**Kick-off: survey drone that needs no runway**

Our mapping crews lose jobs where there is no strip for a fixed-wing aircraft and the area is too large for a multirotor. We need a fixed-wing survey drone that takes off and lands vertically, on level grass or gravel. We will build 40 a year.

**What it carries**
- Up to 5 kg of payload.
- The standard camera is up to 100 x 100 mm in plan and 200 mm high. It has four M5 fixings on an 84 mm square and looks straight down through a clear opening of at least 70 mm.

**Flight**
- 2.5 hours of cruise with a light camera, at about 450 W.
- Cruise at 22 m/s. Sound up to 35 m/s in a descent, and at 2.5 g fully loaded.
- In vertical flight, thrust of at least 1.6 times the loaded weight, for gusts.
- The crews' chargers serve 44.4 V packs.

**Size and mass**
- 16.5 kg ready to fly without payload. The loaded aircraft must stay under the 25 kg regulatory limit.
- Span up to 3.3 m, length up to 2.2 m.
- It travels in an estate car: no packed piece longer than 1.5 m.

**Environment and safety**
- Outdoor use, in showers and in full sun, with surfaces 40 K above the air.
- A person on the ground must be able to cut power to every motor from a point at least 200 mm outside any rotor's sweep.
- If propulsion or control fails, something independent of both must bring the aircraft down gently.

**Money**
- Under 15,000 euros for each aircraft without camera.
- Under 20,000 euros for all moulds and tooling together.

Processes, materials and suppliers are open.

---

**What the numbers ask for**

1. **Size for 23.7 kg.** Adding up the likely pieces gives about 18.7 kg empty, over the 16.5 kg target. I therefore size wing and rotors for 23.7 kg with payload, or 232 N. At 2.5 g the payload presses on its floor with 5 x 2.5 x 9.81 = 123 N, taken as 125 N.

2. **Wing of about 0.97 m², 3.0 m span.** At 22 m/s the lift coefficient is 232 / (0.5 x 1.225 x 22² x 0.97) = 0.81. A wing of 0.7 m² would need 1.12, too near the stall for gusty work.

**Hovering and cruising are two different jobs**

3. **Four fixed lift rotors and one pusher.** Tilting the lift rotors would save a motor. But their 254 mm pitch means 22 / 0.254 = 87 rev/s, or 5,200 rpm, merely to keep pace with the air, and each tilt joint would sit in the lift path. A separate 500 mm pusher of 300 mm pitch keeps pace at 4,400 rpm.

4. **Lift rotors of 546 mm, driven directly.** Each gives 104 N at 6,500 rpm, so 416 / 232 = 1.8 times the weight.
   - Full thrust takes 2.7 N·m; the motor gives 3.3 peak.
   - Hover takes 2.7 x 58/104 = 1.5 N·m; the motor is rated at 2.0.
   - Each rotor runs in two sealed 8 x 16 x 5 bearings. Their life under thrust is to be tested.

5. **Booms at 545 mm from the middle.** Here the rear discs pass just under 30 mm from the pusher's. Along the boom, 546 of disc, 332 of wing chord and two gaps of about 30 give 938 mm between rotors.

6. **Two M5 bolts 120 mm apart hold each boom.** With the rear rotor at full thrust and the front one idle, the moment about the wing's spar is 104 N x 0.533 m = 55 N·m, and the front bolt is pulled with 104 x 0.412 / 0.12 = 357 N. A 32 mm carbon tube takes the moment to the wing root: 55,400 / (2π x 15.5² x 1) = 37 MPa in shear. Its bond in the plywood root rib, about 8 mm deep, sees 55,400 / (2π x 16² x 8) = 4.3 MPa and must be proof-loaded.

**A wing that comes apart**

7. **Carbon joiner tubes.** The lift outboard of the pod at 2.5 g is about 259 N at 0.625 m, or 162 N·m. On the 25 x 22 main tube that is 162,000 / 614 = 264 MPa, with no help counted from the 12 mm rear tube. At the seam over each boom, 161 N x 0.447 m on the 20 x 17 tube gives 191 MPa. A one-piece wing would break the 1.5 m packing limit.

8. **Thin skins on poured foam.** Skins are 0.5 mm ASA over plywood webs with carbon caps. Making them 1.5 mm so as to stand alone would add about 1.7 m² x 1 mm x 1.07 = 1.8 kg. The wing's foam weighs 17.2 litres x 40 g = 0.7 kg.

**A tail that bridges the booms**

9. **Inverted V on two 25 mm carbon tubes.** It ties both tubes together and needs two servos. A tailplane with two fins would need three for full control.

10. **One servo type for all four surfaces.** Arm and horn are equal, so the ratio is 1:1. The servo gives 0.8 N·m rated and 1.5 peak. Ailerons ask 0.8 and ruddervators 0.5, each about twice the hinge moment at 35 m/s.

**Balance inside the pod**

11. **Batteries between the joiners, camera ahead of them.** With 5 kg aboard the balance is estimated at y = 91, inside the wanted 68 to 95. For lighter payloads the battery tray is screwed to tapped rails 111 mm further forward, or beyond that in steps of 19 mm, on extension leads.

12. **Landing on skids under the belly.** A bare belly would save them, and the window glass lies back from the skin. The price is that the pusher's disc reaches 250 - 208 = 42 mm below the belly. Its controller must hold the blades level for landing, guided by a shaft encoder. If that fails, or the pusher starts on the ground, gravel and pieces of blade fly. Two fixed skids under the pod must therefore keep the disc clear: over 42 mm high, plus what grass and a tail-low touchdown take, at some cost in mass and drag.

**Stopping it, and bringing it down**

13. **One arming switch on the nose opens two solid-state switches**, which feed all five motor controllers. It stands about 230 mm outside the nearest disc.

14. **A spring-ejected parachute with its own battery** leaves through a door held by six pairs of magnets. They hold 90 N against 35 N from the seal and 15 N of suction; the spring pushes with 300 N.

**Making 40 a year**

15. **The cost aim settles the shells.** There are 19 large shells an aircraft, 760 a year. Hand-laid laminate would be lighter but needs skilled hours on each one, and injection moulds of wing size would break the tooling budget. Thermoforming needs only simple forms. It asks for shapes that draw off the form, so pod, wing, tail and booms are split into halves.

- **Flat frames, ribs and floors:** laser-cut birch plywood or phenolic laminate, many of them tabbed or tenoned so that they locate each other.
- **Fittings with curved seats, bosses and cable ways:** sintered PA12, without tooling.
- **Motor mounts:** front milled from 6061-T6, rear bent from 5052-H32.
- **Hinge lugs, horns, plates, firewall:** laser-cut 6061-T6. Spacers, pusher driver and lock pins are turned.
- **Rails and keel:** sawn phenolic and spruce strip.
- **Bought:** motors, controllers, propellers, servos, carbon tubes and strips, two 44.4 V 15 Ah packs, parachute, avionics, connectors.

**Leads**

- No power lead runs outside. Blind-mate plugs at wing roots, pylons, seams and tail sockets join as the parts slide together.
- Each side takes up to 120 A through a root connector with 150 A contacts.
- Servo leads run through the foam's cable ways and the tail tubes.

**Assembly**

1. Form, trim and paint the shells; melt the inserts into the sintered fittings.
2. Join keel, frames, doublers and deck. Bond them into the left pod half, then close the right. Bond in the joiner sleeves, then fit the power board and the parachute on its shelf.
3. Build each wing and tail panel on its lower skin, close it in a jig and pour the foam.
4. Hang the control surfaces; fit servos and pushrods.
5. Close the booms; fit controllers and motors.
6. Slide the inner wings onto the joiners and bolt them from inside the pod. Bolt on the booms, then plug in and latch the outer wings.
7. Slide the tail into both boom sockets; fit one cross bolt each side.
8. Screw on the tested nose, strap in the packs, and fit propellers, hatch and parachute door.

**Service**

- Outer wings come off with one latch screw each.
- The parachute lifts out on its shelf and lays the power board open.
- With the hatch off, four screws release the nose, with the autopilot, radios and air-data sensor in it.

**Check against the brief**

| Target | Verdict |
|---|---|
| 40 a year | Not shown. The processes need no hard production tooling, but the hours in bonding and foam jigs must be added up against 52 / 40 = 1.3 weeks an aircraft |
| 5 kg payload | Open with the loaded mass below; wing and rotors are sized for it, floor to be proof-loaded |
| Camera and its fixings | Met; 80 mm opening, M5 holes on 84 mm, over 240 mm of height under the hatch |
| 2.5 h at 450 W | Missed once a landing reserve is kept; the 450 W is to be tested. 1,332 Wh less 1,125 leaves 207 Wh, about 3.5 minutes of hover at 3.5 kW, with no reserve. The autopilot must turn home on a reserve set by hover tests; no larger packs fit between the joiners, but 6 Ah cells in place of 5 Ah would add 1,332 / 5 = 266 Wh, if they are shown to bear the rotors' full current. With 5 kg I expect about 1.6 h |
| 22 m/s cruise | To be tested; lift coefficient 0.81 loaded |
| 35 m/s, 2.5 g | To be tested; joiner at 264 MPa, to be set against its maker's strength figure. Flutter is to be worked out first |
| Thrust 1.6 times weight | 1.8 by calculation, but not shown on low packs: 1.6 takes 6,140 rpm, or 6,140 / 170 = 36 V before losses. The packs' sag at full current must be worked out; if it leaves less, the motors need more rpm/V. Then to be tested |
| 44.4 V packs | Met; 12 cells x 3.7 V |
| 16.5 kg empty | Missed; about 18.7 kg before the skids, partly the price of formed plastic shells. Question to the buyer: is that acceptable, or shall we price hand-laid shells? They would win back only part of the miss, as the formed ones weigh about 3 kg in all |
| Under 25 kg loaded | Open until weighed with the skids; the estimate of 23.7 kg leaves 25 - 23.7 = 1.3 kg for them and for its own error |
| Span 3.3 m, length 2.2 m | Met; 3.00 m and 1.93 m |
| Packed piece 1.5 m | Met; the pod is 1.30 m long, and a boom 1.48 m at most, with its propellers on and turned lengthwise |
| Level grass or gravel | To be tested with the skids; without them it depends on the parked pusher |
| Showers | To be tested; the wing's seam covers are not sealed, and their wells drain below |
| Sun, 40 K | To be tested; about 8 MPa in the skins, against an estimated 18 MPa before they wrinkle; flight loads and the softening of ASA and epoxy are still to be counted in |
| Cut-off 200 mm from rotors | Met, about 230 mm |
| Independent descent | Parachute for 25 kg; to be tested |
| Cost and tooling | Not costed; pieces, hours and forms must be priced against both limits. Served by thermoforming, laser-cut flats, sintered fittings and one servo type |

Other trade-offs I accept: changing packs means undoing eight hatch screws, and a payload under 0.3 kg or near 4.7 kg needs a make-up weight.

**Blades below the belly, packs flown empty**

The model that follows still lands on its bare belly and has packs of 5 Ah cells. The skids, the landing reserve and the buyer's answer on the empty mass hold up its release. So do the costing and the thrust on low packs.

design.py (build123d, millimetres) builds the pieces and their assembly, and ends with product, the parts list, where each made piece names the folder of its shop programs. Its other words: bodies: what moves as one, the first standing still; joins: how the copies of a body hold; joints: a tree, each at 0 in the pose drawn; loops: pins that close a linkage; cables: drawn only; order: each copy with the way it comes from, and how far; show: about six seconds of the product at work; carries: the load of its use; yearly: how many are made in a year; spec: the ratings, loads, sizes and flows of such a product; drives: what moves each axis; tools: tool points with their payload; balances: it walks, flies, swims or balances. Part 1 of 4:

FILE: design.py
"""Fixed-wing VTOL survey drone, 3.0 m span: pod, shoulder wing, two lift booms, pusher and inverted-V tail.

The nose points to -y, the aircraft's left wing to +x."""

import math
from collections import namedtuple
from functools import cache

from build123d import *


GLUE = 0.1  # bond line
PLATE, THIN, STOUT = 3, 2, 6  # frames and light ribs; floors; the wing's spar webs and joiner ribs
MIN, MID, MAX = Align.MIN, Align.CENTER, Align.MAX
CUT = Mode.SUBTRACT

# Pod. Rows: y, half width, belly, back, shoulder radius, bilge radius
POD_HALF = 120
NOSE_TIP, NOSE_SEAM, POD_END = -620, -380, 640
POD_ROWS = [(NOSE_TIP, 2.5, 125, 131, 2, 2), (-615, 7, 117, 137, 5, 6), (-600, 17, 102, 148, 9, 13), (-560, 42, 68, 173, 16, 24),
            (-500, 75, 37, 207, 22, 32), (-440, 99, 19, 233, 26, 36), (NOSE_SEAM, 113, 8, 250, 28, 38), (-250, POD_HALF, 0, 271, 28, 38),
            (-120, POD_HALF, 0, 279, 28, 38), (100, POD_HALF, 0, 284, 28, 38), (220, POD_HALF, 0, 282, 28, 38), (345, POD_HALF, 8, 278, 28, 38),
            (430, 113, 35, 273, 28, 38), (520, 90, 82, 265, 28, 37), (600, 58, 136, 255, 28, 34), (POD_END, 39, 168, 248, 28, 31)]
DRAFT, CROWN = math.radians(1.5), math.radians(4.5)  # slope of back and belly in the middle, and where they meet the corners
POD_WALL, NOSE_WALL = 1.3, 1.5
HATCH_HALF, HATCH_END, HATCH_GAP, TRIM_R = 104, 360, 0.7, 2
HATCH_SCREW_X, HATCH_SCREW_Y = 80, (-357, -67, 119, 336)
WASHER_T, WASHER_SQUEEZE, BOLT_SEAL_T = 0.6, 0.1, 1  # seals under the hatch screws and the wing bolts
RIM_OPENING, RIM_DROP, RIM_DEPTH, RIM_SPLIT, RIM_BAR = 92, 20, 4.3, -3, 13
SEAL_HALF, SEAL_WIDTH, SEAL_DEPTH, SEAL_SQUEEZE = 101, 4, 3.3, 1
STIFFENER_X, STIFFENER_H = 88, 12  # under the hatch
DOOR_HALF, DOOR_Y, DOOR_R = 63, (78, 335), 12  # the parachute's door in the hatch, from ahead of the main sleeve to behind the case
DOOR_LEDGE, DOOR_LAP, DOOR_FRAME_DEPTH, DOOR_RIB = 6, 7, 5.2, (1.5, 10)  # its frame under door and hatch, and its own rib
MAGNET, MAGNET_X, MAGNET_Y, MAGNET_BOSS = (8, 3), 50, (92, 207, 321), 11
KEEL_W, SEAM_STRIP = 30, (24, 1.2)  # inside the seam of the two shells
DOUBLER_TAB, DECK_TAB = (200, 224), 5  # let into the spar frames
FRAME_TOP = 244
MAIN_FRAME_Y, REAR_FRAME_Y, FIREWALL_Y = 73, 217, 572  # front faces; the payload bay is 450 long ahead of the main frame
AIR_INLET = (14, 600, 20)  # x, y and diameter, under the pusher motor
VENT_Z, VENT_D = 150, 8  # breather in the firewall
NOSE_RING = 16  # width of the nose frame
NOSE_SCREWS = [(x, z) for x in (-103, 103) for z in (70, 190)]
RAIL_X, RAIL_W, FLOOR_Z, FLOOR_HALF, FLOOR_END, HOLE_PITCH, SENSOR_PITCH = 60, 10, 13, 70, -180, 19, 84
# The balance belongs at y 68 to 95, a quarter to a third of the mean chord. It lies at 91 with 5 kg over the window and the batteries between the joiners.
# For less payload their tray is screwed to the floor rails, on extension leads, at y 33 or further forward: a hole moves the balance by 5.
# Only a payload under 0.3 kg, or one of about 4.7 kg, finds no hole, and is made up to the next weight that does
PAYLOAD_Y, BATTERY_Y = -278, 144
FLOOR_RAIL, TRAY_RAIL = (-90.5, 322, 16), (153.5, 116, 4)  # middle, length and number of holes
WINDOW_D, GLASS_D, GLASS_T, GLASS_Z, WINDOW_RING = 80, 86, 2, 7.5, 96  # the survey camera looks down through the belly
ARMING_SWITCH, SWITCH_GRIP = (-520, 110), 2.8  # y, z on the nose's right flank, 240 from the nearest rotor's disc
STATIC_PORT = (-440, 145)  # y, z on each flank of the nose
DOUBLER_X = POD_HALF - POD_WALL - GLUE - PLATE  # its inner face
MAIN_JOINER, REAR_JOINER = (94, 214), (206, 208)  # y, z
MAIN_D, REAR_D, OUTER_D = 25, 12, 20  # carbon joiner tubes
TUBE_PLAY, REAR_PLAY = 0.1, 0.3  # the main joiner locates the wing; the rear one has more play in it
MAIN_SLEEVE, REAR_SLEEVE, OUTER_SLEEVE = 27, 13.5, 22
WING_BOLT, ROOT_PLUG = (119, 214), (160, 210)  # y, z
WING_BOLT_L, ROOT_POCKET = 25, 21  # the bolt passes through the nut's locking ring, into a pocket in the foam
ROOT_PLUG_SIZE, ROOT_FLANGE, GASKET_IN, GASKET_W, GASKET_T, GASKET_PLAY = (54, 14), 1.2, 1.8, 4, 2, 0.5

# Wing. Stations: x along the panel, leading edge, chord
DIHEDRAL, INCIDENCE, WING_Z = 3, 2, 199
ROOT, SEAM, TIP = (122.5, -90, 430), (553, -42, 330), (1499, 110, 236)
SEAM_GAP = 0.6
WING_FOIL = ((0.08, 0.3), (0.04, 0.18))  # upper and lower side: height and length of the nose, in chords
SKIN, SKIN_JOINT = 0.5, 0.16  # wing and tail; the bond line between two formed halves
SKIN_OUT, FOAM_END = SKIN + SKIN_JOINT / 2, 0.93  # the outer face; how far back the foam fills, in chords
CREST, WEDGE = 0.3, 0.7  # the section is thickest at the first, and straight behind the second
CAP, TAIL_CAP, SIDE_STRIP = (12, 1.5), (6, 1), (25, 1)  # pultruded spar caps and boom strips
TENON = 0.45  # height of a rib's tenon and of a web's holes, in heights of the spar
NARROWEST = 0.72  # width of the narrowest mortise that the laser cuts, in thicknesses of the web
ROOT_RIB_T, INNER_RIB_X, SOCKET_RIB_X, OUTER_RIB_X, RIB_END = 9, 294, 378, 711, 230
TORQUE_TUBE, TORQUE_D, TORQUE_BORE, TORQUE_FROM, TORQUE_SPIGOT = (16, 6), 32, 30, 121.8, (18, 20)  # y, z in the panel; the spigot's bore and length
PYLON_RIB_W, SEAM_RIB_W, RIB_WALL = 24, 14, 1.6
WEB_SEAT = 8  # how deep a spar web is let into a printed rib
JOINER_HALF, CABLE_WAY = 300, (152, 7, 74, 16)  # y, z, length and height of the way through ribs and foam
SERVO_WAY = 10
OUTER_JOINER, LOCK_PIN, DRAG_PIN, SEAM_PLUG = (96, 6), (4, 5), (222, 2.5), (200, 3.5)  # y, z in the panel
LATCH_X, LATCH_Y, LATCH_L, LATCH_W, LATCH_SCREW_Y, LATCH_SEAT = 544, 15, 54, 12, 31, 16
LOCK_D, LOCK_NECK, FORK_T, DRAG_D, SEAM_PLUG_SIZE = 8, 5, 3, 6, (16, 7)
PYLON_BOLT_X, PYLON_BOLT_Y, PYLON_GRIP, PYLON_BOSS = 544, (58, 178), 10, 12
PYLON_SEAT, LEAD_IN, FLANGE_T = 8, 1, 1.5  # the bosses are in their seats before the plug's contacts meet
PYLON_PLUG, PYLON_PLUG_SIZE, PYLON_PLUG_L, PYLON_SOCKET_L = (544.5, 140, -20), (48, 11), 14, 12  # the mating face, in the panel
DUCT_L, DUCT_W, COLLAR_WALL = 54, 14, 1.3  # the leads' way out of the pylon, and the collar round its socket
SEAM_COVER, SEAM_COVER_Y, SEAM_COVER_R, SEAM_COVER_T = (106, 136), 172, 10, 1.2  # on top of the wing, half on each side of the seam
SEAM_SCREW_PITCH, SEAM_BOSS, WELL_L, WELL_WALL, WELL_LEDGE = 118, (9, 3), 128, 1.2, 4  # its screws, and the well under it
WELL_DRAIN = (5, 115, 5)  # in the lower skin, at each well's lowest corner: from its inboard end, y and diameter
TIP_PLATE_T, TIP_MARGIN = 2, 6

# Tail
TAIL_SLOPE, TUBE_Z, TUBE_D, TUBE_BORE = 39, 121, 25, 22
TAIL_TOP, TAIL_FOOT = (-680, 1146, 160), (-30, 1080, 160)
TAIL_FOIL = ((0.06, 0.3), (0.06, 0.3))
TAIL_SPAR_AT, TAIL_SPIGOT, FITTING_WALL = 0.19, 18, 1.3
TUBE_FROM, TUBE_TO, TUBE_BOLT_Y, SOCKET_END, SOCKET_D, TAIL_ROOT_END = 608, 1060, 682, 700, 31, 1238
TUBE_KEY, CAP_SPIGOT = 4, 12  # a notch in each end of the tube clocks its cap and the tail's root

# Control surfaces: middle along the panel, length, chord, nose radius, servo ahead of the hinge, travel, length and lean of servo arm and horn
AILERON = dict(x=1135, length=630, chord=54, r=7, ahead=72, travel=20, arm=20, sweep=20)
RUDDERVATOR = dict(x=-342, length=590, chord=45, r=5.8, ahead=38, travel=25, arm=11, sweep=0)
HINGE_GAP, END_GAP, HORN_T, LUG_T, LUG_PLAY, HINGE_PIN = 3.5, 3, 3, 2, 0.3, 3
END_PLAY = 2.5  # each side of the outer lugs; those beside the horn locate the surface
WEB_AHEAD, WEB_BEYOND = 11, 7  # rear web, from the hinge line and past the surface's ends
ARM_T, EYE_W, LINK_PIN = 3, 4, 4
SERVO_L, SERVO_W, SERVO_T, SERVO_AXIS = 36, 30, 15, 10  # the output stands off the middle, toward the hinge
COVER_L, COVER_W, COVER_T = 58, 56, 1
COVER_SCREWS, SERVO_LUGS = [(x, y) for x in (-24, 12) for y in (-25, 25)], [(0, -22), (0, 22)]  # from the cover's middle

# Booms and lift rotors
BOOM_X, FRONT_Y, REAR_Y = 545, -348, 590
BOOM_W, BOOM_TOP, BOOM_SPLIT, BOOM_KEEL, BOOM_WALL = 62, 148, 121, 104, 1.3
BOOM_TOP_R, BOOM_KEEL_R, BOOM_DRAFT = 4, 9, 1.5
STRIP_FROM, STRIP_Z, BOOM_DRAIN = 75, 126, (14, 90, 3)  # carbon strips and drain holes, from the rotors
MOUNT_TOP, MOUNT_T, MOUNT_BACK, MOUNT_AFT = 141, 2.5, 60, 34
MOUNT_SCREW_Y, MOUNT_SCREW_Z, MOUNT_CORNER = (48, -24), 129, 2.5
ESC_AT, ESC_PLATE, ESC_BODY = 153, (52, 140, 1.5), (32, 84, 17)  # from the rotor; width, length, height
ESC_SINK, ESC_SCREWS, ESC_EDGE_SCREWS = (30, 52), (22, 64), [(0, -63), (0, 63), (-21.5, 0), (21.5, 0)]
ESC_WINDOW, PYLON_SLOT, PYLON_SLOT_Y = (34, 112), (23, 172), 115
PYLON_LE, PYLON_CHORD, PYLON_T, PYLON_FLARE, PYLON_WALL = -22, 272, 30, 8, 1.8
MOTOR_D, MOTOR_H = 60, 32
MOTOR_PCD, MOTOR_WINDOW, MOTOR_LEAD, LEAD_SLOT = 30, 14, 22, (19, 8)
SPACER_BORE, DRIVER_D = 15, 26
PUSHER_H, PUSHER_Z, SHAFT_D = 58, 208, 8
SPACER_D, SPACER_H, PROP_PCD, PROP_PILOT, PILOT_H, CLAMP_T = 22, 25, 15, 6, 3, 2
BEARING_D, BEARING_W, MOTOR_BASE = 16, 5, 7  # bearing 688
LIFT_PROP_D, LIFT_PITCH, LIFT_HUB_H = 546, 254, 7  # 104 N and 2.7 N m at 6500 rpm: the four lift 1.8 times the loaded weight
LIFT_BLADE = [(0.04, 19), (0.11, 23), (0.2, 37), (0.3, 47), (0.42, 48), (0.6, 41), (0.78, 30), (0.91, 20), (0.97, 13), (1, 5)]  # radius, in parts of the whole, and chord
PUSHER_D, PUSHER_PITCH, PUSHER_HUB_H, PUSHER_Y = 500, 300, 14, 648
PUSHER_BLADE = [(0.04, 20), (0.12, 23), (0.22, 31), (0.34, 39), (0.48, 42), (0.64, 38), (0.8, 28), (0.92, 20), (0.98, 15), (1, 9)]
PROP_ANGLES = {"front left": -37, "front right": 38, "rear left": 38, "rear right": -40, "pusher": 28}

# Equipment
BATTERY, BATTERY_GAP, BATTERY_LEADS, GUIDE_Z = (88, 68, 218), 4, ((96, 244), (104, 247)), 190
HARNESS_Z, CLIP_H, CLIP_Y, PAYLOAD_SOCKET_Y = 86, 5, (0, -110, -220), -190
TRAY_T, STRAP_X, STRAP_W, STRAP_T = 6, 34, 25, 1.2
DECK_Z, DECK_END, SHELF_Z = 57, 352, 138
DECK_T, SHELF_T = STOUT, PLATE  # both take the recoil of the parachute's ejector
PUSHER_ESC_Y, PUSHER_ESC_SUNK = 485, 2.5  # in the belly, with its plate and fins in the airstream
ENCODER, ENCODER_FLANGE, ENCODER_MAGNET = (20, 8), (29, 1), (6, 2.5)
DRIVE_SWITCH, DRIVE_SWITCH_AT, DRIVE_SWITCH_SCREWS = (28, 64, 16), (88, 277), (-22, 22)
SWITCH_PORTS = {"in": -22, "enable": -8, "pusher": 14, "wing": 25}
BOARD, BOARD_CORNER, BOARD_Y, BOARD_HOLES, STANDOFF = (140, 112, 2), 3, 280, (130, 102), 14
# Where the leads meet the power board, from its middle; those of the batteries, wings and drive switches are mirrored for the right side
PADS = {"battery +": (11, -46), "battery -": (36, -46), "wing +": (44, -22), "wing -": (59, -35), "wing signals": (60, 2), "drive switch": (15, 50), "pusher -": (0, 49.5),
        "pusher signal": (27, 50), "parachute": (42, 50), "arming switch": (-27, 50), "nose": (-60, 30), "payload": (60, 32)}
TERMINALS = [(s * PADS[name][0], PADS[name][1]) for name in ("battery +", "battery -", "wing +", "wing -") for s in (1, -1)] + [PADS["pusher -"]]
TERMINAL_PITCH, TERMINAL_HOLE = 2.54, 1.5  # the 4 x 4 pins of a press-fit M5 terminal
AVIONICS = {"Autopilot": (0, -440), "Telemetry radio": (40, -440), "Satellite modem": (-40, -446), "Pilot's receiver": (38, -399), "Airspeed sensor": (-38, -404)}
PILLARS = [(x, y) for x in (-82, 82) for y in (233, 317)]
CHUTE, CHUTE_Y, CHUTE_SCREWS = (112, 104, 125, 30), 275, [(x, y) for x in (-36, 36) for y in (-34, 34)]
NOSE_SHELF_Z, DAMPER_H, GNSS_SHELF_Z = 70, 12, 165
DAMPERS = [(-38, -488), (38, -488), (-62, -400), (62, -400)]


# ---------------------------------------------------------------- places and plain features

HERE = Location()
ALONG_X, ALONG_Y = Rot(0, 90, 0), Rot(-90, 0, 0)  # turn a place's z onto x or y
FLIP = Rot(180, 0, 0)


def spot(origin, z=(0, 0, 1), x=None):
    """A place whose z points along z."""
    return Location(Plane(origin=origin, x_dir=x, z_dir=z))


def across(place, flip="x"):
    """The same place on the right side, for a piece that is symmetric about its own plane across flip, or mirrored in x."""
    plane, other = Plane(place), lambda v: Vector(-v.X, v.Y, v.Z)
    return spot(other(plane.origin), other(plane.z_dir) * (-1 if flip == "z" else 1), other(plane.x_dir) * (-1 if flip == "x" else 1))


def both(*places, flip="x", middle=0):
    """The places on the left, then the same on the right; middle: the x of the piece's own plane of symmetry."""
    return [*places, *(across(p * Pos(middle, 0, 0), flip) * Pos(-middle, 0, 0) for p in places)]


def bore(places, d, depth, above=0):
    """Round holes in the piece being built, down from each place."""
    with Locations(*[p * Pos(0, 0, above) for p in places]):
        Cylinder(d / 2, depth + above, align=(MID, MID, MAX), mode=CUT)


def boss(places, d, depth):
    with Locations(*places):
        Cylinder(d / 2, depth, align=(MID, MID, MAX))


def block(x, y, z, mode=Mode.ADD, place=HERE):
    """A box from and to along each axis."""
    with Locations(place * Pos(x[0], y[0], z[0])):
        Box(x[1] - x[0], y[1] - y[0], z[1] - z[0], align=MIN, mode=mode)


def peg(place, d, z0, z1, mode=Mode.ADD):
    """A cylinder along a place's z."""
    with Locations(place * Pos(0, 0, z0)):
        Cylinder(d / 2, z1 - z0, align=(MID, MID, MIN), mode=mode)


def lead_in_peg(place, d, length):
    """A cylinder from a place along its z, with a chamfered tip."""
    peg(place, d, 0, length - LEAD_IN)
    with Locations(place * Pos(0, 0, length - LEAD_IN)):
        Cone(d / 2, d / 2 - LEAD_IN, LEAD_IN, align=(MID, MID, MIN))


def round_pattern(pcd, z=0, count=4, start=45):
    return [Rot(0, 0, start + 360 * k / count) * Pos(pcd / 2, 0, z) for k in range(count)]


def about(size, middle=0):
    return middle - size / 2, middle + size / 2


def mirrored(piece):
    with BuildPart() as part:
        add(piece)
        mirror(about=Plane.YZ, mode=Mode.REPLACE)
    return part.part


def closed(*edges):
    """One outline from edges and corner points in turn; straight lines close the gaps."""
    ends = [(e.position_at(0), e.position_at(1)) if isinstance(e, Edge) else (Vector(e), Vector(e)) for e in edges]
    out = []
    for edge, (_, end), (start, _) in zip(edges, ends, ends[1:] + ends[:1]):
        out += [edge] * isinstance(edge, Edge) + ([Edge.make_line(end, start)] if (end - start).length > 1e-6 else [])
    return Wire(out)


def eased(rows, at):
    """The sizes between rows, on curves that never overshoot them."""
    steps = [b[0] - a[0] for a, b in zip(rows, rows[1:])]
    rates = [[(v - u) / h for u, v in zip(a, b)] for a, b, h in zip(rows, rows[1:], steps)]
    slopes = [rates[0], *([2 * p * q / (p + q) if p * q > 0 else 0 for p, q in zip(a, b)] for a, b in zip(rates, rates[1:])), rates[-1]]
    k = min(max(sum(r[0] <= at for r in rows) - 1, 0), len(steps) - 1)
    h, t = steps[k], (at - rows[k][0]) / steps[k]
    return [(1 + 2 * t) * (1 - t) ** 2 * a + t * (1 - t) ** 2 * h * p + t * t * (3 - 2 * t) * b + t * t * (t - 1) * h * q
            for a, b, p, q in zip(rows[k], rows[k + 1], slopes[k], slopes[k + 1])][1:]


# ---------------------------------------------------------------- the pod's skin

def pod_sizes(y, depth=0):
    """Half width, belly, back and the two radii at y, that far under the skin."""
    w, z0, z1, top, low = eased(POD_ROWS, y)
    dw, d0, d1 = (depth * math.hypot(1, b - a) for a, b in zip(eased(POD_ROWS, y - 0.5)[:3], eased(POD_ROWS, y + 0.5)))
    return w - dw, z0 + d0, z1 - d1, max(top - depth, 1), max(low - depth, 1)


def crown(w, z, r, up):
    """The back (1) or belly (-1) as two arcs, each a centre and a radius: the crown and the corner."""
    reach = w - r + r * math.sin(CROWN)
    big = reach / (math.sin(CROWN) - math.sin(DRAFT))
    x0, z0 = -big * math.sin(DRAFT), z - up * big * math.cos(DRAFT)
    return (x0, z0, big), (w - r, z0 + up * (big - r) * math.cos(CROWN), r)


def pod_section(y, depth=0, back=None):
    """The outline across the pod: flat sides, round corners, crowned back and belly. With back, only the left half, carried that far past the middle, or short of it."""
    w, z0, z1, top, low = pod_sizes(y, depth)
    p = []
    for z, r, up in ((z0, low, -1), (z1, top, 1)):
        big, corner = crown(w, z, r, up)
        marks = [(big, DRAFT), (big, (DRAFT + CROWN) / 2), (corner, CROWN), (corner, math.pi / 4), (corner, math.pi / 2)]
        p += [Vector(x + r * math.sin(a), y, z + up * r * math.cos(a)) for (x, z, r), a in marks][::-up]
    arcs = lambda q: [Edge.make_three_point_arc(*q[k:k + 3]) for k in (0, 2, 5, 7)]
    if back is None:
        return closed(*arcs(p), *arcs([Vector(-v.X, y, v.Z) for v in p[::-1]]))
    ends = [Vector(-back, y, z1 + back * DRAFT), Vector(-back, y, z0 - back * DRAFT)]
    return closed(*arcs(p), *ends) if back > 0 else closed(*arcs([ends[1], *p[1:-1], ends[0]]))


def pod_height(x, y, up=1, depth=0):
    """Height of the back (1) or the belly (-1) over x, y."""
    w, z0, z1, top, low = pod_sizes(y, depth)
    big, corner = crown(w, *((z1, top) if up > 0 else (z0, low)), up)
    cx, cz, r = big if abs(x) <= corner[0] + corner[2] * math.sin(CROWN) else corner
    return cz + up * math.sqrt(max(r * r - (abs(x) - cx) ** 2, 0))


@cache
def pod_body(y0, y1, depth=0, back=None, crowd=1):
    """The pod's solid from y0 to y1; crowd over 1 sets the sections closer at the front."""
    count = max(round((y1 - y0) / 22), 16)
    return Solid.make_loft([pod_section(y0 + (y1 - y0) * (k / count) ** crowd, depth, back) for k in range(count + 1)])


def on_back(x, y, up=1):
    """A place on the pod's back (1) or belly (-1), square to the skin."""
    z = lambda x, y: pod_height(x, y, up)
    return spot((x, y, z(x, y)), Vector(z(x - 0.5, y) - z(x + 0.5, y), z(x, y - 0.5) - z(x, y + 0.5), 1) * up)


def on_flank(y, z):
    """A place on the pod's left side, square to the skin."""
    half = lambda at: pod_sizes(at)[0]
    return spot((half(y), y, z), (1, half(y - 0.5) - half(y + 0.5), 0))


def hatch_outline(half, end, corner, front=NOSE_SEAM - 30):
    with BuildSketch(Plane.XY.offset(190)) as outline:
        with Locations((0, (front + end) / 2)):
            RectangleRounded(2 * half, end - front, corner)
    return outline.sketch


def door_outline(grow=0):
    return hatch_outline(DOOR_HALF + grow, DOOR_Y[1] + grow, DOOR_R + grow, DOOR_Y[0] - grow)


BELLY = Plane(on_back(0, PUSHER_ESC_Y, -1))
PUSHER_ESC = spot(BELLY.origin, BELLY.z_dir, (1, 0, 0)) * Pos(0, 0, -PUSHER_ESC_SUNK)  # the inner face of its plate; its y points forward
HATCH_SCREWS = [on_back(s * HATCH_SCREW_X, y) for y in HATCH_SCREW_Y for s in (1, -1)]
SIDE_HOLES = [(MAIN_JOINER, MAIN_SLEEVE + 0.2), (REAR_JOINER, REAR_SLEEVE + 0.2), (WING_BOLT, 5.5)]


def on_side(yz, x=POD_HALF):
    return spot((x, *yz), (1, 0, 0), (0, 1, 0))


def plug_window(x, margin=0):
    with BuildSketch(Plane(on_side(ROOT_PLUG, x))) as window:
        SlotOverall(*(size + 0.4 + 2 * margin for size in ROOT_PLUG_SIZE))
    return window.sketch


def window_outline():
    with BuildSketch() as outline:
        with Locations((0, PAYLOAD_Y)):
            Circle(WINDOW_D / 2)
    return outline.sketch


def belly_outline(grow=0):
    """The opening for the pusher's controller, seen from below"""
    with BuildSketch() as outline:
        with Locations((0, PUSHER_ESC.position.Y)):
            RectangleRounded(ESC_PLATE[0] + 1 + 2 * grow, round(ESC_PLATE[1] * -BELLY.z_dir.Z) + 5 + 2 * grow, 4 + grow)
    return outline.sketch


@cache
def make_pod_shell_left():
    with BuildPart() as part:
        add(pod_body(NOSE_SEAM, POD_END, 0, -SKIN_JOINT / 2))
        add(pod_body(NOSE_SEAM - 1, POD_END + 1, POD_WALL, 1), mode=CUT)
        extrude(hatch_outline(HATCH_HALF + HATCH_GAP, HATCH_END + HATCH_GAP, TRIM_R), 120, mode=CUT)
        for yz, d in SIDE_HOLES:
            bore([on_side(yz)], d, 5, 2)
        extrude(plug_window(POD_HALF, GASKET_IN + GASKET_W + GASKET_PLAY), 5, both=True, mode=CUT)
        bore([on_back(*AIR_INLET[:2], -1)], AIR_INLET[2], 5, 4)
        extrude(window_outline(), FLOOR_Z, both=True, mode=CUT)
        extrude(belly_outline(), 150, mode=CUT)
    return part.part


def make_pod_shell_right():
    return mirrored(make_pod_shell_left())


def make_hatch():
    with BuildPart() as part:
        add(pod_body(NOSE_SEAM, POD_END))
        block(about(2 * HATCH_HALF), (NOSE_SEAM + HATCH_GAP, HATCH_END), (190, 300), Mode.INTERSECT)
        add(pod_body(NOSE_SEAM - 1, POD_END + 1, POD_WALL), mode=CUT)
        bore(HATCH_SCREWS, 4.5, 5, 2)
        extrude(door_outline(HATCH_GAP), 120, mode=CUT)
    return part.part


# ---------------------------------------------------------------- wing and tail sections

WING = Pos(0, 0, WING_Z) * Rot(0, -DIHEDRAL, 0) * Rot(-INCIDENCE, 0, 0)
TAIL = Pos(BOOM_X, 0, TUBE_Z) * Rot(0, TAIL_SLOPE, 0)
INNER = ((ROOT, SEAM), WING_FOIL)
OUTER = (((SEAM[0] + SEAM_GAP, *SEAM[1:]), TIP), WING_FOIL)
FIN = ((TAIL_TOP, TAIL_FOOT), TAIL_FOIL)


def station(panel, x):
    """Leading edge and chord of a panel at x."""
    (x0, *a), (x1, *b) = panel[0]
    return [u + (v - u) * (x - x0) / (x1 - x0) for u, v in zip(a, b)]


def fullness(u, nose):
    """Height of a side at the fraction u of the chord, and its slope: elliptic nose, parabolic back, straight tail."""
    if u < nose:
        h = math.sqrt(max(1 - (1 - u / nose) ** 2, 1e-12))
        return h, (1 - u / nose) / nose / h
    bow = 1 / ((WEDGE - CREST) * (2 - WEDGE - CREST))
    v = min(max(u, CREST), WEDGE) - CREST
    return 1 - bow * v * v - 2 * bow * v * max(u - WEDGE, 0), -2 * bow * v


def on_foil(panel, x, y, side=1, out=0):
    """A place on the upper (1) or lower (-1) side, out from the skin's inner face, with z square to it."""
    (le, chord), (high, nose) = station(panel, x), panel[1][side < 0]
    h, slope = fullness((y - le) / chord, nose)
    normal = Vector(0, -high * slope, side).normalized()
    return spot(Vector(x, y, side * high * chord * h) + normal * out, normal, (1, 0, 0))


def foil_side(panel, x, side, out=0):
    """One side of the section at x, from the leading edge back: a curve, then the points of the straight tail."""
    (le, chord), nose = station(panel, x), panel[1][side < 0][1]
    places = [Plane(on_foil(panel, x, le + chord * WEDGE * (1 - math.cos(k * math.pi / 36)), side, out)) for k in range(19)]
    points = [Vector(x, le - out, 0), *(p.origin for p in places[1:])]
    curve = Edge.make_spline(points, parameters=list(range(19)))
    if out > 0:
        return curve, [on_foil(panel, x, le + chord, side, out).position, Vector(x, le + chord + out, 0)]
    thinnest = min(high for high, _ in panel[1]) * -fullness(1, nose)[1]
    return curve, [Vector(x, le + chord + out / thinnest, 0)]


def foil_section(panel, x, out=0, side=0, skirt=0):
    """The outline at x: the whole of it, or one side, closed along the chord or skirt beyond it."""
    curve, tail = foil_side(panel, x, side or 1, out)
    if side:
        drop = Vector(0, 0, -side * skirt)
        return closed(curve, *tail, tail[-1] + drop, curve.position_at(0) + drop)
    lower, low_tail = foil_side(panel, x, -1, out)
    return closed(curve, *tail, *low_tail[-2::-1], lower.reversed())


def foil_body(panel, x0, x1, out=0, side=0, skirt=0):
    return Solid.make_loft([foil_section(panel, x, out, side, skirt) for x in (x0, x1)], ruled=True)


def skin_section(panel, x, side):
    (outer, tail), (inner, inner_tail) = foil_side(panel, x, side, SKIN), foil_side(panel, x, side)
    return Face(closed(outer, *tail, *inner_tail, inner.reversed()))


def hinge_place(panel, flap):
    """The middle of a hinge line, in the panel: x along it, y toward the trailing edge."""
    edge = lambda x: Vector(x, sum(station(panel, x)), 0)
    along = (edge(flap["x"] + 1) - edge(flap["x"])).normalized()
    camber = (panel[1][0][0] - panel[1][1][0]) / 2 * -fullness(1, CREST)[1]
    aft = Vector(-along.Y, along.X, -camber)
    return spot(edge(flap["x"]) - aft * flap["chord"], along.cross(aft), along)


def servo_place(panel, flap):
    """The servo's output, from its hinge line: its cover lies flush in the lower skin."""
    hinge, ends = hinge_place(panel, flap), []
    for k in (-0.35, 0.35):
        p = (hinge * Pos(COVER_AT.position.X, -flap["ahead"] - SERVO_AXIS + k * COVER_L, 0)).position
        ends.append((hinge.inverse() * on_foil(panel, p.X, p.Y, -1, SKIN)).position)
    slope = (ends[1].Z - ends[0].Z) / (ends[1].Y - ends[0].Y)
    face = (ends[0].Z + ends[1].Z) / 2 + slope * SERVO_AXIS
    return Pos(0, -flap["ahead"], face + COVER_T + SERVO_T / 2) * Rot(math.degrees(math.atan(slope)), 0, 0)


def flat_at(place):
    """The same place on the chord plane, turned about z only."""
    plane = Plane(place)
    return spot((plane.origin.X, plane.origin.Y, 0), x=(plane.x_dir.X, plane.x_dir.Y, 0))


COVER_AT = Pos(-SERVO_W / 2 - 3, -SERVO_AXIS, -SERVO_T / 2)  # the cover's middle, from the servo's output


def flap_cutout(panel, flap, side):
    with BuildSketch(Plane(flat_at(hinge_place(panel, flap)))) as cutout:
        with Locations((0, 50 - HINGE_GAP)):
            RectangleRounded(flap["length"] + 2 * END_GAP, 100, 2)
        if side < 0 and not flap["sweep"]:  # room for an upright horn and its eye
            with Locations((HORN_T, -HINGE_GAP)):
                RectangleRounded(12, 12, TRIM_R)
    return cutout.sketch


def servo_cutout(panel, flap):
    with BuildSketch(Plane(flat_at(hinge_place(panel, flap) * servo_place(panel, flap) * COVER_AT))) as cutout:
        RectangleRounded(COVER_W + 1, COVER_L + 1, 4.5)
    return cutout.sketch


def seam_cover_outline(grow=0):
    with BuildSketch() as outline:
        with Locations((SEAM[0] + SEAM_GAP / 2, SEAM_COVER_Y)):
            RectangleRounded(SEAM_COVER[0] + 2 * grow, SEAM_COVER[1] + 2 * grow, SEAM_COVER_R + grow)
    return outline.sketch


def seam_cutout(side):
    """Openings over and under the pylon rib."""
    with BuildSketch() as cutout:
        if side > 0:
            with Locations((PYLON_BOLT_X, PYLON_BOLT_Y[0])):
                Circle(5.5)
            with Locations((LATCH_X, LATCH_Y)):
                SlotOverall(LATCH_L + 1, LATCH_W + 1, rotation=90)
        else:
            with Locations(*[(PYLON_BOLT_X, y) for y in PYLON_BOLT_Y]):
                Circle(PYLON_BOSS / 2 + 0.7)
            with Locations((PYLON_PLUG[0] - DUCT_W / 2 - 0.5, PYLON_PLUG[1])):
                RectangleRounded(2 * DUCT_W, DUCT_L, TRIM_R + 1, align=(MIN, MID))
    return cutout.sketch


def well_drain(panel):
    """Lets out the rain that passes the seam cover, before it reaches the connectors"""
    inboard, y, d = WELL_DRAIN
    with BuildSketch() as drain:
        with Locations((WELLS[panel][0] + inboard, y)):
            Circle(d / 2)
    return drain.sketch


def skin_cutouts(panel, side):
    flap = AILERON if panel is OUTER else RUDDERVATOR
    cutouts = {"openings at the pylon rib": seam_cutout(side)} if panel is INNER else {"cut-out for the control surface": flap_cutout(panel, flap, side)}
    if side > 0 and panel is not FIN:
        cutouts["opening for the seam cover"] = seam_cover_outline(0.5)
    if side < 0 and panel is not INNER:
        cutouts["servo opening"] = servo_cutout(panel, flap)
    if side < 0 and panel is not FIN:
        cutouts["drain of the well"] = well_drain(panel)
    return cutouts


@cache
def skin(panel, side):
    """The two skins of a panel stand apart by their bond line; the foam backs that seam from end to end."""
    with BuildPart() as part:
        loft([skin_section(panel, row[0], side) for row in panel[0]], ruled=True)
        for cutout in skin_cutouts(panel, side).values():
            extrude(cutout, 60, both=True, mode=CUT)
    return part.part


# ---------------------------------------------------------------- pod: nose, rim, frames and floors

BONDED = POD_WALL + GLUE
NOSE_FLANGE_Y = NOSE_SEAM - 1.25  # the gasket, 1.5 thick, is squeezed into this gap
NOSE_SCREW_PLACES = [spot((x, NOSE_SEAM + PLATE, z), (0, 1, 0)) for x, z in NOSE_SCREWS]
NOSE_INSERTS = [spot((x, NOSE_FLANGE_Y, z), (0, 1, 0)) for x, z in NOSE_SCREWS]
HATCH_INSERTS = [p * Pos(0, 0, -BONDED) for p in HATCH_SCREWS]
DAMPER_PLACES = [Pos(x, y, NOSE_SHELF_Z) for x, y in DAMPERS]
NOSE_PORT = spot((0, NOSE_TIP, sum(POD_ROWS[0][2:4]) / 2), (0, -1, 0))
STATIC_PORTS = both(on_flank(*STATIC_PORT))
SWITCH_SEAT = across(on_flank(*ARMING_SWITCH)) * Pos(0, 0, 0.4)


def pod_face(y, depth, at=None):
    """The pod's section at y as a face, which may be set at another y."""
    return Face(pod_section(y, depth)).moved(Pos(0, 0 if at is None else at - y, 0))


def make_nose_cone():
    flange = NOSE_FLANGE_Y - PLATE
    with BuildPart() as room:
        add(pod_body(NOSE_TIP + 12, NOSE_SEAM + 2, NOSE_WALL, crowd=1.5))
        block(about(300), (flange, 0), (0, 300), CUT)
        block(about(300), (-500, flange - 3), (NOSE_SHELF_Z - THIN, NOSE_SHELF_Z), CUT)  # shelf for the avionics tray
        block(about(300), (-470, -410), (GNSS_SHELF_Z - THIN, GNSS_SHELF_Z), CUT)  # shelf for the antenna
        for place in NOSE_INSERTS:
            peg(place, 11, -12, 0, CUT)
        for place in STATIC_PORTS:
            peg(place, 6, -8, 0, CUT)
    with BuildPart() as part:
        add(pod_body(NOSE_TIP, NOSE_SEAM - 0.2, crowd=1.8))
        add(room.part, mode=CUT)
        extrude(pod_face(NOSE_SEAM, NOSE_WALL + 0.2, NOSE_FLANGE_Y), 3, dir=(0, 1, 0), mode=CUT)  # gasket seat
        extrude(pod_face(NOSE_SEAM, NOSE_RING + 0.3, NOSE_FLANGE_Y - 1), 7, dir=(0, 1, 0))  # spigot
        extrude(pod_face(NOSE_SEAM, NOSE_RING + 0.3 + NOSE_WALL, flange - 1), 14, dir=(0, 1, 0), mode=CUT)
        bore(NOSE_INSERTS, 5, 10)
        bore(DAMPER_PLACES, 6, THIN)
        bore([Pos(x, -445, NOSE_SHELF_Z) for x in (-45, 0, 45)], 36, THIN)
        bore([NOSE_PORT, *STATIC_PORTS], 2.1, 20, 1)  # airspeed and static ports
        boss([SWITCH_SEAT], 15, SWITCH_GRIP)
        bore([SWITCH_SEAT], 7.3, SWITCH_GRIP)
    return part.part


def nose_ring(outside, thickness, y):
    """The frame that the nose is screwed to, and its gasket"""
    with BuildPart() as part:
        extrude(pod_face(NOSE_SEAM, outside, y), thickness, dir=(0, 1, 0))
        extrude(pod_face(NOSE_SEAM, NOSE_RING, y), thickness, dir=(0, 1, 0), mode=CUT)
        bore(NOSE_SCREW_PLACES, 4.5, 6)
    return part.part


def make_nose_frame():
    return nose_ring(BONDED, PLATE, NOSE_SEAM)


def make_nose_gasket():
    return nose_ring(NOSE_WALL + 0.6, 1.5, NOSE_SEAM - 1.5)


def under_skin(depth):
    return pod_body(NOSE_SEAM - 1, POD_END + 1, depth)


def layer(outline, top, bottom, reach=120):
    """What lies over an outline, between two depths under the pod's skin."""
    with BuildPart() as part:
        extrude(outline, reach, dir=(0, 0, 1))
        if top is not None:
            add(under_skin(top), mode=Mode.INTERSECT)
        add(under_skin(bottom), mode=CUT)
    return part.part


def seal_band(play=0):
    front, end = NOSE_SEAM + PLATE + 5, HATCH_END - 4
    return hatch_outline(SEAL_HALF + play, end + play, 8, front - play) - hatch_outline(SEAL_HALF - SEAL_WIDTH - play, end - SEAL_WIDTH - play, 4, front + SEAL_WIDTH + play)


@cache
def hatch_rim():
    """The ledge under the hatch, with the seal's groove and a lug at each screw"""
    front, end = NOSE_SEAM + PLATE + GLUE, HATCH_END + 12
    with BuildPart() as part:
        with BuildSketch(Plane.YZ):
            ys = [front + (end - front) * k / 8 for k in range(9)]
            Polygon(*[(y, pod_sizes(y)[2] - RIM_DROP) for y in ys], (end, 300), (front, 300), align=None)
        extrude(amount=130, both=True)
        add(under_skin(BONDED), mode=Mode.INTERSECT)
        add(under_skin(RIM_DEPTH), mode=CUT)
        with BuildSketch(Plane.XY.offset(190)):
            add(hatch_outline(RIM_OPENING, HATCH_END - RIM_BAR, 8, front + RIM_BAR).moved(Pos(0, 0, -190)))
            with Locations(*[(s * (HATCH_SCREW_X + 8), y) for y in HATCH_SCREW_Y for s in (1, -1)]):
                SlotOverall(34, 18, mode=CUT)
        extrude(amount=120, mode=CUT)
        boss([p * Pos(0, 0, -0.5) for p in HATCH_INSERTS], 10, 9)
        add(layer(seal_band(0.3), None, SEAL_DEPTH), mode=CUT)
        bore(HATCH_INSERTS, 5, 12, 1)
    return part.part


def rim_half(y):
    with BuildPart() as part:
        add(hatch_rim())
        block(about(300), y, (190, 300), Mode.INTERSECT)
    return part.part


def make_front_hatch_rim():
    return rim_half((NOSE_SEAM, RIM_SPLIT - GLUE / 2))


def make_rear_hatch_rim():
    return rim_half((RIM_SPLIT + GLUE / 2, POD_END))


def make_hatch_seal():
    """Stands proud of the rim, and is squeezed by the hatch"""
    return layer(seal_band(), POD_WALL - SEAL_SQUEEZE, SEAL_DEPTH - 0.02)


MAGNET_DEPTH = BONDED + MAGNET[1]  # where the door's magnets meet the frame's
MAGNETS = [on_back(s * MAGNET_X, y) * Pos(0, 0, -MAGNET_DEPTH) for y in MAGNET_Y for s in (1, -1)]


def magnet_lugs(play=0):
    with BuildSketch(Plane.XY.offset(190)) as lugs:
        with Locations(*[(s * (MAGNET_X + MAGNET_BOSS / 2), y) for y in MAGNET_Y for s in (1, -1)]):
            SlotOverall(2 * MAGNET_BOSS + 2 * play, MAGNET_BOSS + 2 * play)
    return lugs.sketch


def make_parachute_door():
    """No screw or hinge holds it: six pairs of magnets pull with 90 N, against 35 N from its seal and 15 N of suction at 35 m/s.

    The ejector's 300 N throw it off. Its opening reaches forward over the main sleeve, so that the riser pulls clear
    """
    rib = door_outline(-DOOR_LEDGE - 0.5) - door_outline(-DOOR_LEDGE - 0.5 - DOOR_RIB[0])
    with BuildPart() as part:
        add(layer(rib, 0.5, DOOR_RIB[1]))
        add(layer(magnet_lugs(1), MAGNET_DEPTH - 0.4, DOOR_RIB[1] + 1), mode=CUT)
        add(layer(door_outline(), 0, POD_WALL))
        for place in MAGNETS:
            peg(place, MAGNET_BOSS, 0.3, MAGNET[1] + 0.6)
        bore(MAGNETS, MAGNET[0] + 2 * GLUE, 0, MAGNET[1] + GLUE / 2)
    return part.part


def make_door_frame():
    """Bonded under the hatch round the door: a ledge for its seal, and a lug for each magnet"""
    with BuildPart() as part:
        add(layer(door_outline(DOOR_LAP) - door_outline(-DOOR_LEDGE), BONDED, DOOR_FRAME_DEPTH))
        add(layer(door_outline(HATCH_GAP), None, SEAL_DEPTH), mode=CUT)
        add(layer(magnet_lugs(), MAGNET_DEPTH + 0.2, MAGNET_DEPTH + MAGNET[1] + 1.3))
        bore(MAGNETS, MAGNET[0] + 2 * GLUE, MAGNET[1] + GLUE)
    return part.part


def make_door_seal():
    return layer(door_outline(-1) - door_outline(-1 - SEAL_WIDTH), POD_WALL - SEAL_SQUEEZE, SEAL_DEPTH - 0.02)


def hatch_stiffener(span):
    """Keeps the hatch's edge down on the seal between two screws"""
    y0, y1 = HATCH_SCREW_Y[span] + 11, HATCH_SCREW_Y[span + 1] - 11
    under = lambda y, drop=0: Vector(STIFFENER_X - THIN / 2, y, pod_height(STIFFENER_X + THIN / 2, y, 1, BONDED) - drop)
    top = Edge.make_spline([under(y0 + (y1 - y0) * k / 6) for k in range(7)])
    with BuildPart() as part:
        extrude(Face(closed(top, under(y1, 5), under(y1 - 30, STIFFENER_H), under(y0 + 30, STIFFENER_H), under(y0, 5))), THIN, dir=(1, 0, 0))
    return part.part


def make_front_hatch_stiffener():
    return hatch_stiffener(0)


def make_middle_hatch_stiffener():
    return hatch_stiffener(1)


def make_rear_hatch_stiffener():
    return hatch_stiffener(2)


def make_lead_guide():
    """Holds a pack's leads, so that changing it does not pull on the board's terminals"""
    with BuildPart() as part:
        block((BATTERY_LEADS[0][0] - 5.5, POD_HALF - BONDED), (REAR_FRAME_Y + PLATE + GLUE, BATTERY_LEADS[1][1] + 7), about(THIN, GUIDE_Z))
        bore([Pos(x, y, GUIDE_Z) for x, y in BATTERY_LEADS], 6.4, THIN, THIN)
    return part.part


def make_spar_frame():
    """One ahead of the batteries and one behind them"""
    with BuildPart() as part:
        extrude(pod_face(MAIN_FRAME_Y, BONDED, 0), PLATE, dir=(0, 1, 0))
        block(about(300), (-1, 5), (FRAME_TOP, 300), CUT)
        with BuildSketch(Plane.XZ):
            with Locations((0, 107)):
                RectangleRounded(210, 170, 24)
            with Locations((-62, 218), (0, 218), (62, 218)):
                SlotOverall(50, 24)
        extrude(amount=-PLATE, mode=CUT)
        block(about(KEEL_W + 2 * GLUE), (-1, 5), (0, FLOOR_Z), CUT)  # notches for the keel, and for the tabs of doublers and deck
        for s in (1, -1):
            for x, (z0, z1) in ((DOUBLER_X, DOUBLER_TAB), (POD_HALF - BONDED - DECK_TAB, (DECK_Z, DECK_TOP))):
                block(sorted((s * (x - GLUE), s * POD_HALF)), (-1, 5), (z0 - GLUE, z1 + GLUE), CUT)
    return part.part


def make_side_doubler():
    """Takes the joiner sleeves, the wing bolt and the root socket"""
    with BuildPart() as part:
        block((DOUBLER_X, DOUBLER_X + PLATE), (MAIN_FRAME_Y + PLATE + GLUE, REAR_FRAME_Y - GLUE), (176, FRAME_TOP))
        block((DOUBLER_X, DOUBLER_X + PLATE), (MAIN_FRAME_Y, REAR_FRAME_Y + PLATE), DOUBLER_TAB)
        for yz, d in SIDE_HOLES:
            bore([on_side(yz)], d, 6)
        extrude(plug_window(POD_HALF), -6, mode=CUT)
    return part.part


def make_root_gasket():
    """Stuck to the doubler round the root socket; the wing squeezes it to the shell's thickness"""
    with BuildPart() as part:
        extrude(plug_window(DOUBLER_X + PLATE, GASKET_IN + GASKET_W), GASKET_T)
        extrude(plug_window(DOUBLER_X + PLATE, GASKET_IN), GASKET_T, mode=CUT)
    return part.part


KEEL_Y = (PAYLOAD_Y + WINDOW_RING / 2 + GLUE, REAR_FRAME_Y + PLATE)


def keel_section():
    return [(x, pod_height(x, 0, -1, BONDED + 0.05)) for x in (-KEEL_W / 2, 0, KEEL_W / 2)] + [(x, FLOOR_Z - GLUE) for x in (KEEL_W / 2, -KEEL_W / 2)]


def make_keel():
    """Laps both shells along the seam that the aircraft lands on, and passes the blow to the spar frames"""
    with BuildPart() as part:
        with BuildSketch(Plane.XZ.offset(-KEEL_Y[1])):
            Polygon(*keel_section(), align=None)
        extrude(amount=KEEL_Y[1] - KEEL_Y[0])
    return part.part


def seam_strip(y0, y1, z):
    with BuildSketch(Plane.XY.offset(z)) as outline:
        with Locations((0, (y0 + y1) / 2)):
            Rectangle(SEAM_STRIP[0], y1 - y0)
    return outline.sketch


def make_back_strip():
    """Laps both shells from the hatch to the firewall"""
    return layer(seam_strip(HATCH_END + 13, FIREWALL_Y - 1, 190), BONDED, BONDED + SEAM_STRIP[1])


BELLY_INSERTS = [PUSHER_ESC * Pos(x, y, -GLUE) for x, y in ESC_EDGE_SCREWS]


def make_controller_frame():
    """Laps both shells from the keel to the firewall, and bears the plate of the pusher's controller on a bed of sealant"""
    with BuildPart() as part:
        with BuildSketch(Plane(PUSHER_ESC).offset(-4.5)):
            RectangleRounded(ESC_PLATE[0] + 5, ESC_PLATE[1] + 8, 7)
        extrude(amount=10)
        add(under_skin(BONDED + 0.5), mode=Mode.INTERSECT)
        add(layer(seam_strip(KEEL_Y[1] + 1, FIREWALL_Y - 1, 0) + belly_outline(9), BONDED, BONDED + SEAM_STRIP[1], 150))
        for grow, z, mode in ((0, (-4, -GLUE), Mode.ADD), (1, (-GLUE, 10), CUT)):
            with BuildSketch(Plane(PUSHER_ESC).offset(z[0])):
                RectangleRounded(ESC_PLATE[0] + grow, ESC_PLATE[1] + grow, 5)
            extrude(amount=z[1] - z[0], mode=mode)
        boss([p * Pos(0, 0, -0.5) for p in BELLY_INSERTS], 8, 8.5)
        with BuildSketch(Plane(PUSHER_ESC)):
            RectangleRounded(*ESC_WINDOW, 4)
        extrude(amount=-12, mode=CUT)
        bore(BELLY_INSERTS, 4, 7.8)
    return part.part


PUSHER = spot((0, FIREWALL_Y + PLATE, PUSHER_Z), (0, 1, 0), (-1, 0, 0)) * Rot(0, 0, 180)  # the motor's base; its y points down
VENT = spot((0, FIREWALL_Y, VENT_Z), (0, 1, 0))


def motor_holes(place, depth):
    """The motor's four M4 on a 30 circle, the room under its shaft and the slot for its leads."""
    bore([place * p for p in round_pattern(MOTOR_PCD)], 4.5, depth)
    bore([place], MOTOR_WINDOW, depth)
    with BuildSketch(Plane(place * Pos(0, MOTOR_LEAD, 0))) as slot:
        SlotOverall(*LEAD_SLOT)
    extrude(slot.sketch, -depth, mode=CUT)


def make_firewall():
    """Closes the pod behind, and spreads the pusher motor's heat"""
    with BuildPart() as part:
        extrude(pod_face(FIREWALL_Y + PLATE, BONDED, FIREWALL_Y), PLATE, dir=(0, 1, 0))
        motor_holes(PUSHER, PLATE)
        bore([VENT], VENT_D, 0, PLATE)
    return part.part


def rail_section():
    """Its underside leans with the belly."""
    return [(x - RAIL_X, pod_height(x, 0, -1, BONDED + 0.05) - FLOOR_Z) for x in about(RAIL_W, RAIL_X)] + [(RAIL_W / 2, 0), (-RAIL_W / 2, 0)]


RAIL_HOLES = {name: [(k - (count - 1) / 2) * HOLE_PITCH for k in range(count)] for name, (*_, count) in (("Floor rail", FLOOR_RAIL), ("Tray rail", TRAY_RAIL))}


def rail(length, holes):
    """Bonded to the belly and tapped for a floor"""
    with BuildPart() as part:
        with BuildSketch(Plane.XZ):
            Polygon(*rail_section(), align=None)
        extrude(amount=length / 2, both=True)
        bore([Pos(0, y, 0) for y in holes], 4, FLOOR_Z)  # M4
    return part.part


def make_floor_rail():
    return rail(FLOOR_RAIL[1], RAIL_HOLES["Floor rail"])


def make_tray_rail():
    return rail(TRAY_RAIL[1], RAIL_HOLES["Tray rail"])


FLOOR_SCREWS, TRAY_SCREWS = ([Pos(x, middle + y, FLOOR_Z + THIN) for x in (RAIL_X, -RAIL_X) for y in (-HOLE_PITCH, HOLE_PITCH)]
                             for middle in (FLOOR_RAIL[0] + RAIL_HOLES["Floor rail"][1], BATTERY_Y))
WINDOW = Pos(0, PAYLOAD_Y, 0)

WINDOW_INSERTS = [WINDOW * Pos(x, 0, FLOOR_Z) for x in (RAIL_X, -RAIL_X)]


def make_window_frame():
    """Bonded round the opening in the belly: holds the glass and bears the floor's front"""
    with BuildPart() as part:
        with BuildSketch(Plane(WINDOW)):
            Circle(WINDOW_RING / 2)
            SlotOverall(2 * RAIL_X + 12, 12)
            Circle(WINDOW_D / 2, mode=CUT)
        extrude(amount=FLOOR_Z)
        add(under_skin(BONDED), mode=Mode.INTERSECT)
        add(layer(seam_strip(NOSE_SEAM + PLATE + 1, PAYLOAD_Y - GLASS_D / 2 - 2, 0), BONDED + 0.02, BONDED + SEAM_STRIP[1], 30))  # laps the shells' seam up to the nose frame
        peg(WINDOW, GLASS_D + 1, GLASS_Z, FLOOR_Z, CUT)
        bore(WINDOW_INSERTS, 5, FLOOR_Z)
    return part.part


def make_payload_floor():
    """The survey sensor is screwed to it on the bench, and goes in with it"""
    front = PAYLOAD_Y - 56
    with BuildPart() as part:
        with BuildSketch(Plane.XY.offset(FLOOR_Z)):
            with Locations((0, (front + FLOOR_END) / 2)):
                RectangleRounded(2 * FLOOR_HALF, FLOOR_END - front, 6)
            with Locations((0, PAYLOAD_Y)):
                Circle(WINDOW_D / 2, mode=CUT)
                with GridLocations(SENSOR_PITCH, SENSOR_PITCH, 2, 2):  # the sensor's M5 screws
                    Circle(2.75, mode=CUT)
        extrude(amount=THIN)
        bore(FLOOR_SCREWS + WINDOW_INSERTS, 4.5, THIN, THIN)
    return part.part


BATTERY_Z = FLOOR_Z + TRAY_T
BATTERIES = both(Pos((BATTERY[0] + BATTERY_GAP) / 2, BATTERY_Y, BATTERY_Z), flip="y")


def make_battery_tray():
    """Holds both packs upright under the wing; its screws lie sunk under them, where a driver passes between the sleeves"""
    inside, rim = (2 * BATTERY[0] + BATTERY_GAP + 0.6, BATTERY[1] + 0.6), FLOOR_Z + 30
    with BuildPart() as part:
        block(about(inside[0] + 4), about(inside[1] + 4, BATTERY_Y), (FLOOR_Z, rim))
        for s in (1, -1):
            block(about(STRAP_W + 8, s * STRAP_X), about(inside[1] + 8, BATTERY_Y), (FLOOR_Z, rim))  # the walls pass round the straps
            for t in (1, -1):
                block(about(STRAP_W + 2, s * STRAP_X), about(2.2, BATTERY_Y + t * (BATTERY[1] / 2 + 1)), (0, 99), CUT)
        block(about(inside[0]), about(inside[1], BATTERY_Y), (BATTERY_Z, 99), CUT)
        block(about(BATTERY_GAP - 0.6), about(inside[1], BATTERY_Y), (BATTERY_Z, rim))  # keeps the packs apart
        with BuildSketch(Plane.XY.offset(FLOOR_Z)):
            with Locations(*[(s * x, BATTERY_Y) for x in (13, 38, 78) for s in (1, -1)]):
                RectangleRounded(18, 52, 5)
        extrude(amount=TRAY_T, mode=CUT)
        bore(TRAY_SCREWS, 4.5, THIN)
        bore(TRAY_SCREWS, 8.4, 0, TRAY_T - THIN)
    return part.part


DECK_TOP = DECK_Z + DECK_T
BOARD_AT = Pos(0, BOARD_Y, DECK_TOP + STANDOFF)
BOARD_POSTS = [(x, BOARD_Y + y) for x in about(BOARD_HOLES[0]) for y in about(BOARD_HOLES[1])]
DRIVE_SWITCHES = both(Pos(*DRIVE_SWITCH_AT, DECK_TOP))
SWITCH_SCREWS = [p * Pos(0, y, -DECK_T) * FLIP for p in DRIVE_SWITCHES for y in DRIVE_SWITCH_SCREWS]
STANDOFF_SCREWS = [Pos(x, y, DECK_Z) * FLIP for x, y in BOARD_POSTS]
DECK_HOLE = 3.4
ESC_HOLES = [(x, y) for x in about(ESC_SCREWS[0]) for y in about(ESC_SCREWS[1])]


def sink_outline(play=0):
    with BuildSketch() as outline:
        Rectangle(ESC_SINK[0] + 2 * play, ESC_SINK[1] + 2 * play)
        chamfer(outline.vertices(), 4)
    return outline.sketch


def make_equipment_deck():
    """Carries the power board, the drive switches and the parachute's pillars"""
    edge = [(pod_sizes(y, BONDED)[0], y) for y in (REAR_FRAME_Y + PLATE + GLUE, DECK_END)]
    with BuildPart() as part:
        with BuildSketch(Plane.XY.offset(DECK_Z)):
            Polygon(*edge, *[(-x, y) for x, y in edge[::-1]], align=None)
            with Locations((0, CHUTE_Y)):
                RectangleRounded(108, 84, 14, mode=CUT)
        extrude(amount=DECK_T)
        for s in (1, -1):
            block(about(DECK_TAB, s * (edge[0][0] - DECK_TAB / 2)), (REAR_FRAME_Y, edge[0][1]), (DECK_Z, DECK_TOP))
        bore(STANDOFF_SCREWS + SWITCH_SCREWS, DECK_HOLE, DECK_T)
        bore([Pos(x, y, DECK_TOP) for x, y in PILLARS], 4.5, DECK_T)
    return part.part


def make_parachute_shelf():
    """Lifts straight out with the parachute on it, and lays the board's terminals open"""
    with BuildPart() as part:
        with BuildSketch(Plane.XY.offset(SHELF_Z)):
            with Locations((0, CHUTE_Y)):
                RectangleRounded(178, 100, 5)
                RectangleRounded(52, 60, 12, mode=CUT)
                with GridLocations(140, 0, 2, 1):
                    RectangleRounded(20, 56, 8, mode=CUT)
                with Locations(*CHUTE_SCREWS):
                    Circle(2.25, mode=CUT)
        extrude(amount=SHELF_T)
        bore([Pos(x, y, SHELF_Z + SHELF_T) for x, y in PILLARS], 4.5, SHELF_T)
    return part.part


def make_power_board():
    """Joins the packs, measures their current and makes the low voltages"""
    with BuildPart() as part:
        with BuildSketch():
            RectangleRounded(*BOARD[:2], BOARD_CORNER)
            with GridLocations(*BOARD_HOLES, 2, 2):
                Circle(1.6, mode=CUT)
            with Locations(*TERMINALS):
                with GridLocations(TERMINAL_PITCH, TERMINAL_PITCH, 4, 4):
                    Circle(TERMINAL_HOLE / 2, mode=CUT)
        extrude(amount=BOARD[2])
    return part.part


TRAY_Z = NOSE_SHELF_Z + DAMPER_H


def make_avionics_tray():
    """Rides on four dampers in the nose"""
    with BuildPart() as part:
        with BuildSketch(Plane.XY.offset(TRAY_Z)) as outline:
            Polygon((48, -499), (74, -410), (74, -390), (-74, -390), (-74, -410), (-48, -499), align=None)
            fillet(outline.vertices(), 5)
        extrude(amount=THIN)
        bore([Pos(x, y, TRAY_Z + THIN) for x, y in DAMPERS], 6, THIN)
    return part.part


# ---------------------------------------------------------------- wing

def make_inner_top_skin_left():
    return skin(INNER, 1)


def make_inner_top_skin_right():
    return mirrored(skin(INNER, 1))


def make_inner_bottom_skin_left():
    return skin(INNER, -1)


def make_inner_bottom_skin_right():
    return mirrored(skin(INNER, -1))


def make_outer_top_skin_left():
    return skin(OUTER, 1)


def make_outer_top_skin_right():
    return mirrored(skin(OUTER, 1))


def make_outer_bottom_skin_left():
    return skin(OUTER, -1)


def make_outer_bottom_skin_right():
    return mirrored(skin(OUTER, -1))


# A spar: its panel and ends, its place along the chord, its web's thickness, its caps' section, and how far they lie under a sloping skin
Spar = namedtuple("Spar", "panel x0 x1 at web cap sunk")
INNER_SPAR = Spar(INNER, ROOT[0] + ROOT_RIB_T + 1, SEAM[0] - PYLON_RIB_W - 1, CREST, STOUT, CAP, 0)
OUTER_SPAR = Spar(OUTER, OUTER[0][0][0] + SEAM_RIB_W + 1, TIP[0] - THIN - 1, CREST, STOUT, CAP, 0)
TAIL_SPAR = Spar(FIN, TAIL_TOP[0] + 4, TAIL_FOOT[0] - 4, TAIL_SPAR_AT, PLATE, TAIL_CAP, 0.15)


def on_spar(spar, x, side=0):
    """Where a spar meets the upper skin (1), the lower one (-1) or the chord."""
    le, chord = station(spar.panel, x)
    p = on_foil(spar.panel, x, le + spar.at * chord, side or 1).position
    return Vector(p.X, p.Y, (p.Z - side * spar.sunk) * abs(side))


def spar_point(spar, end, side=0):
    return on_spar(spar, (spar.x0, spar.x1)[end], side)


def web_edge(spar, x, side):
    """Height of the web's upper or lower edge, under its cap."""
    return on_spar(spar, x, side).Z - side * (spar.cap[1] + 2 * GLUE)


def tenon_at(spar, x):
    """Middle and height of a tenon or a hole in the web."""
    low, high = (web_edge(spar, x, side) for side in (-1, 1))
    return (low + high) / 2, round(TENON * (high - low))


def spar_length(spar):
    return (spar_point(spar, 1) - spar_point(spar, 0)).length


def spar_place(spar, side=0):
    along = (spar_point(spar, 1, side) - spar_point(spar, 0, side)).normalized()
    up = (Vector(0, 0, 1) - along * along.Z) * (side or 1)
    return spot(spar_point(spar, 0, side), up, along)
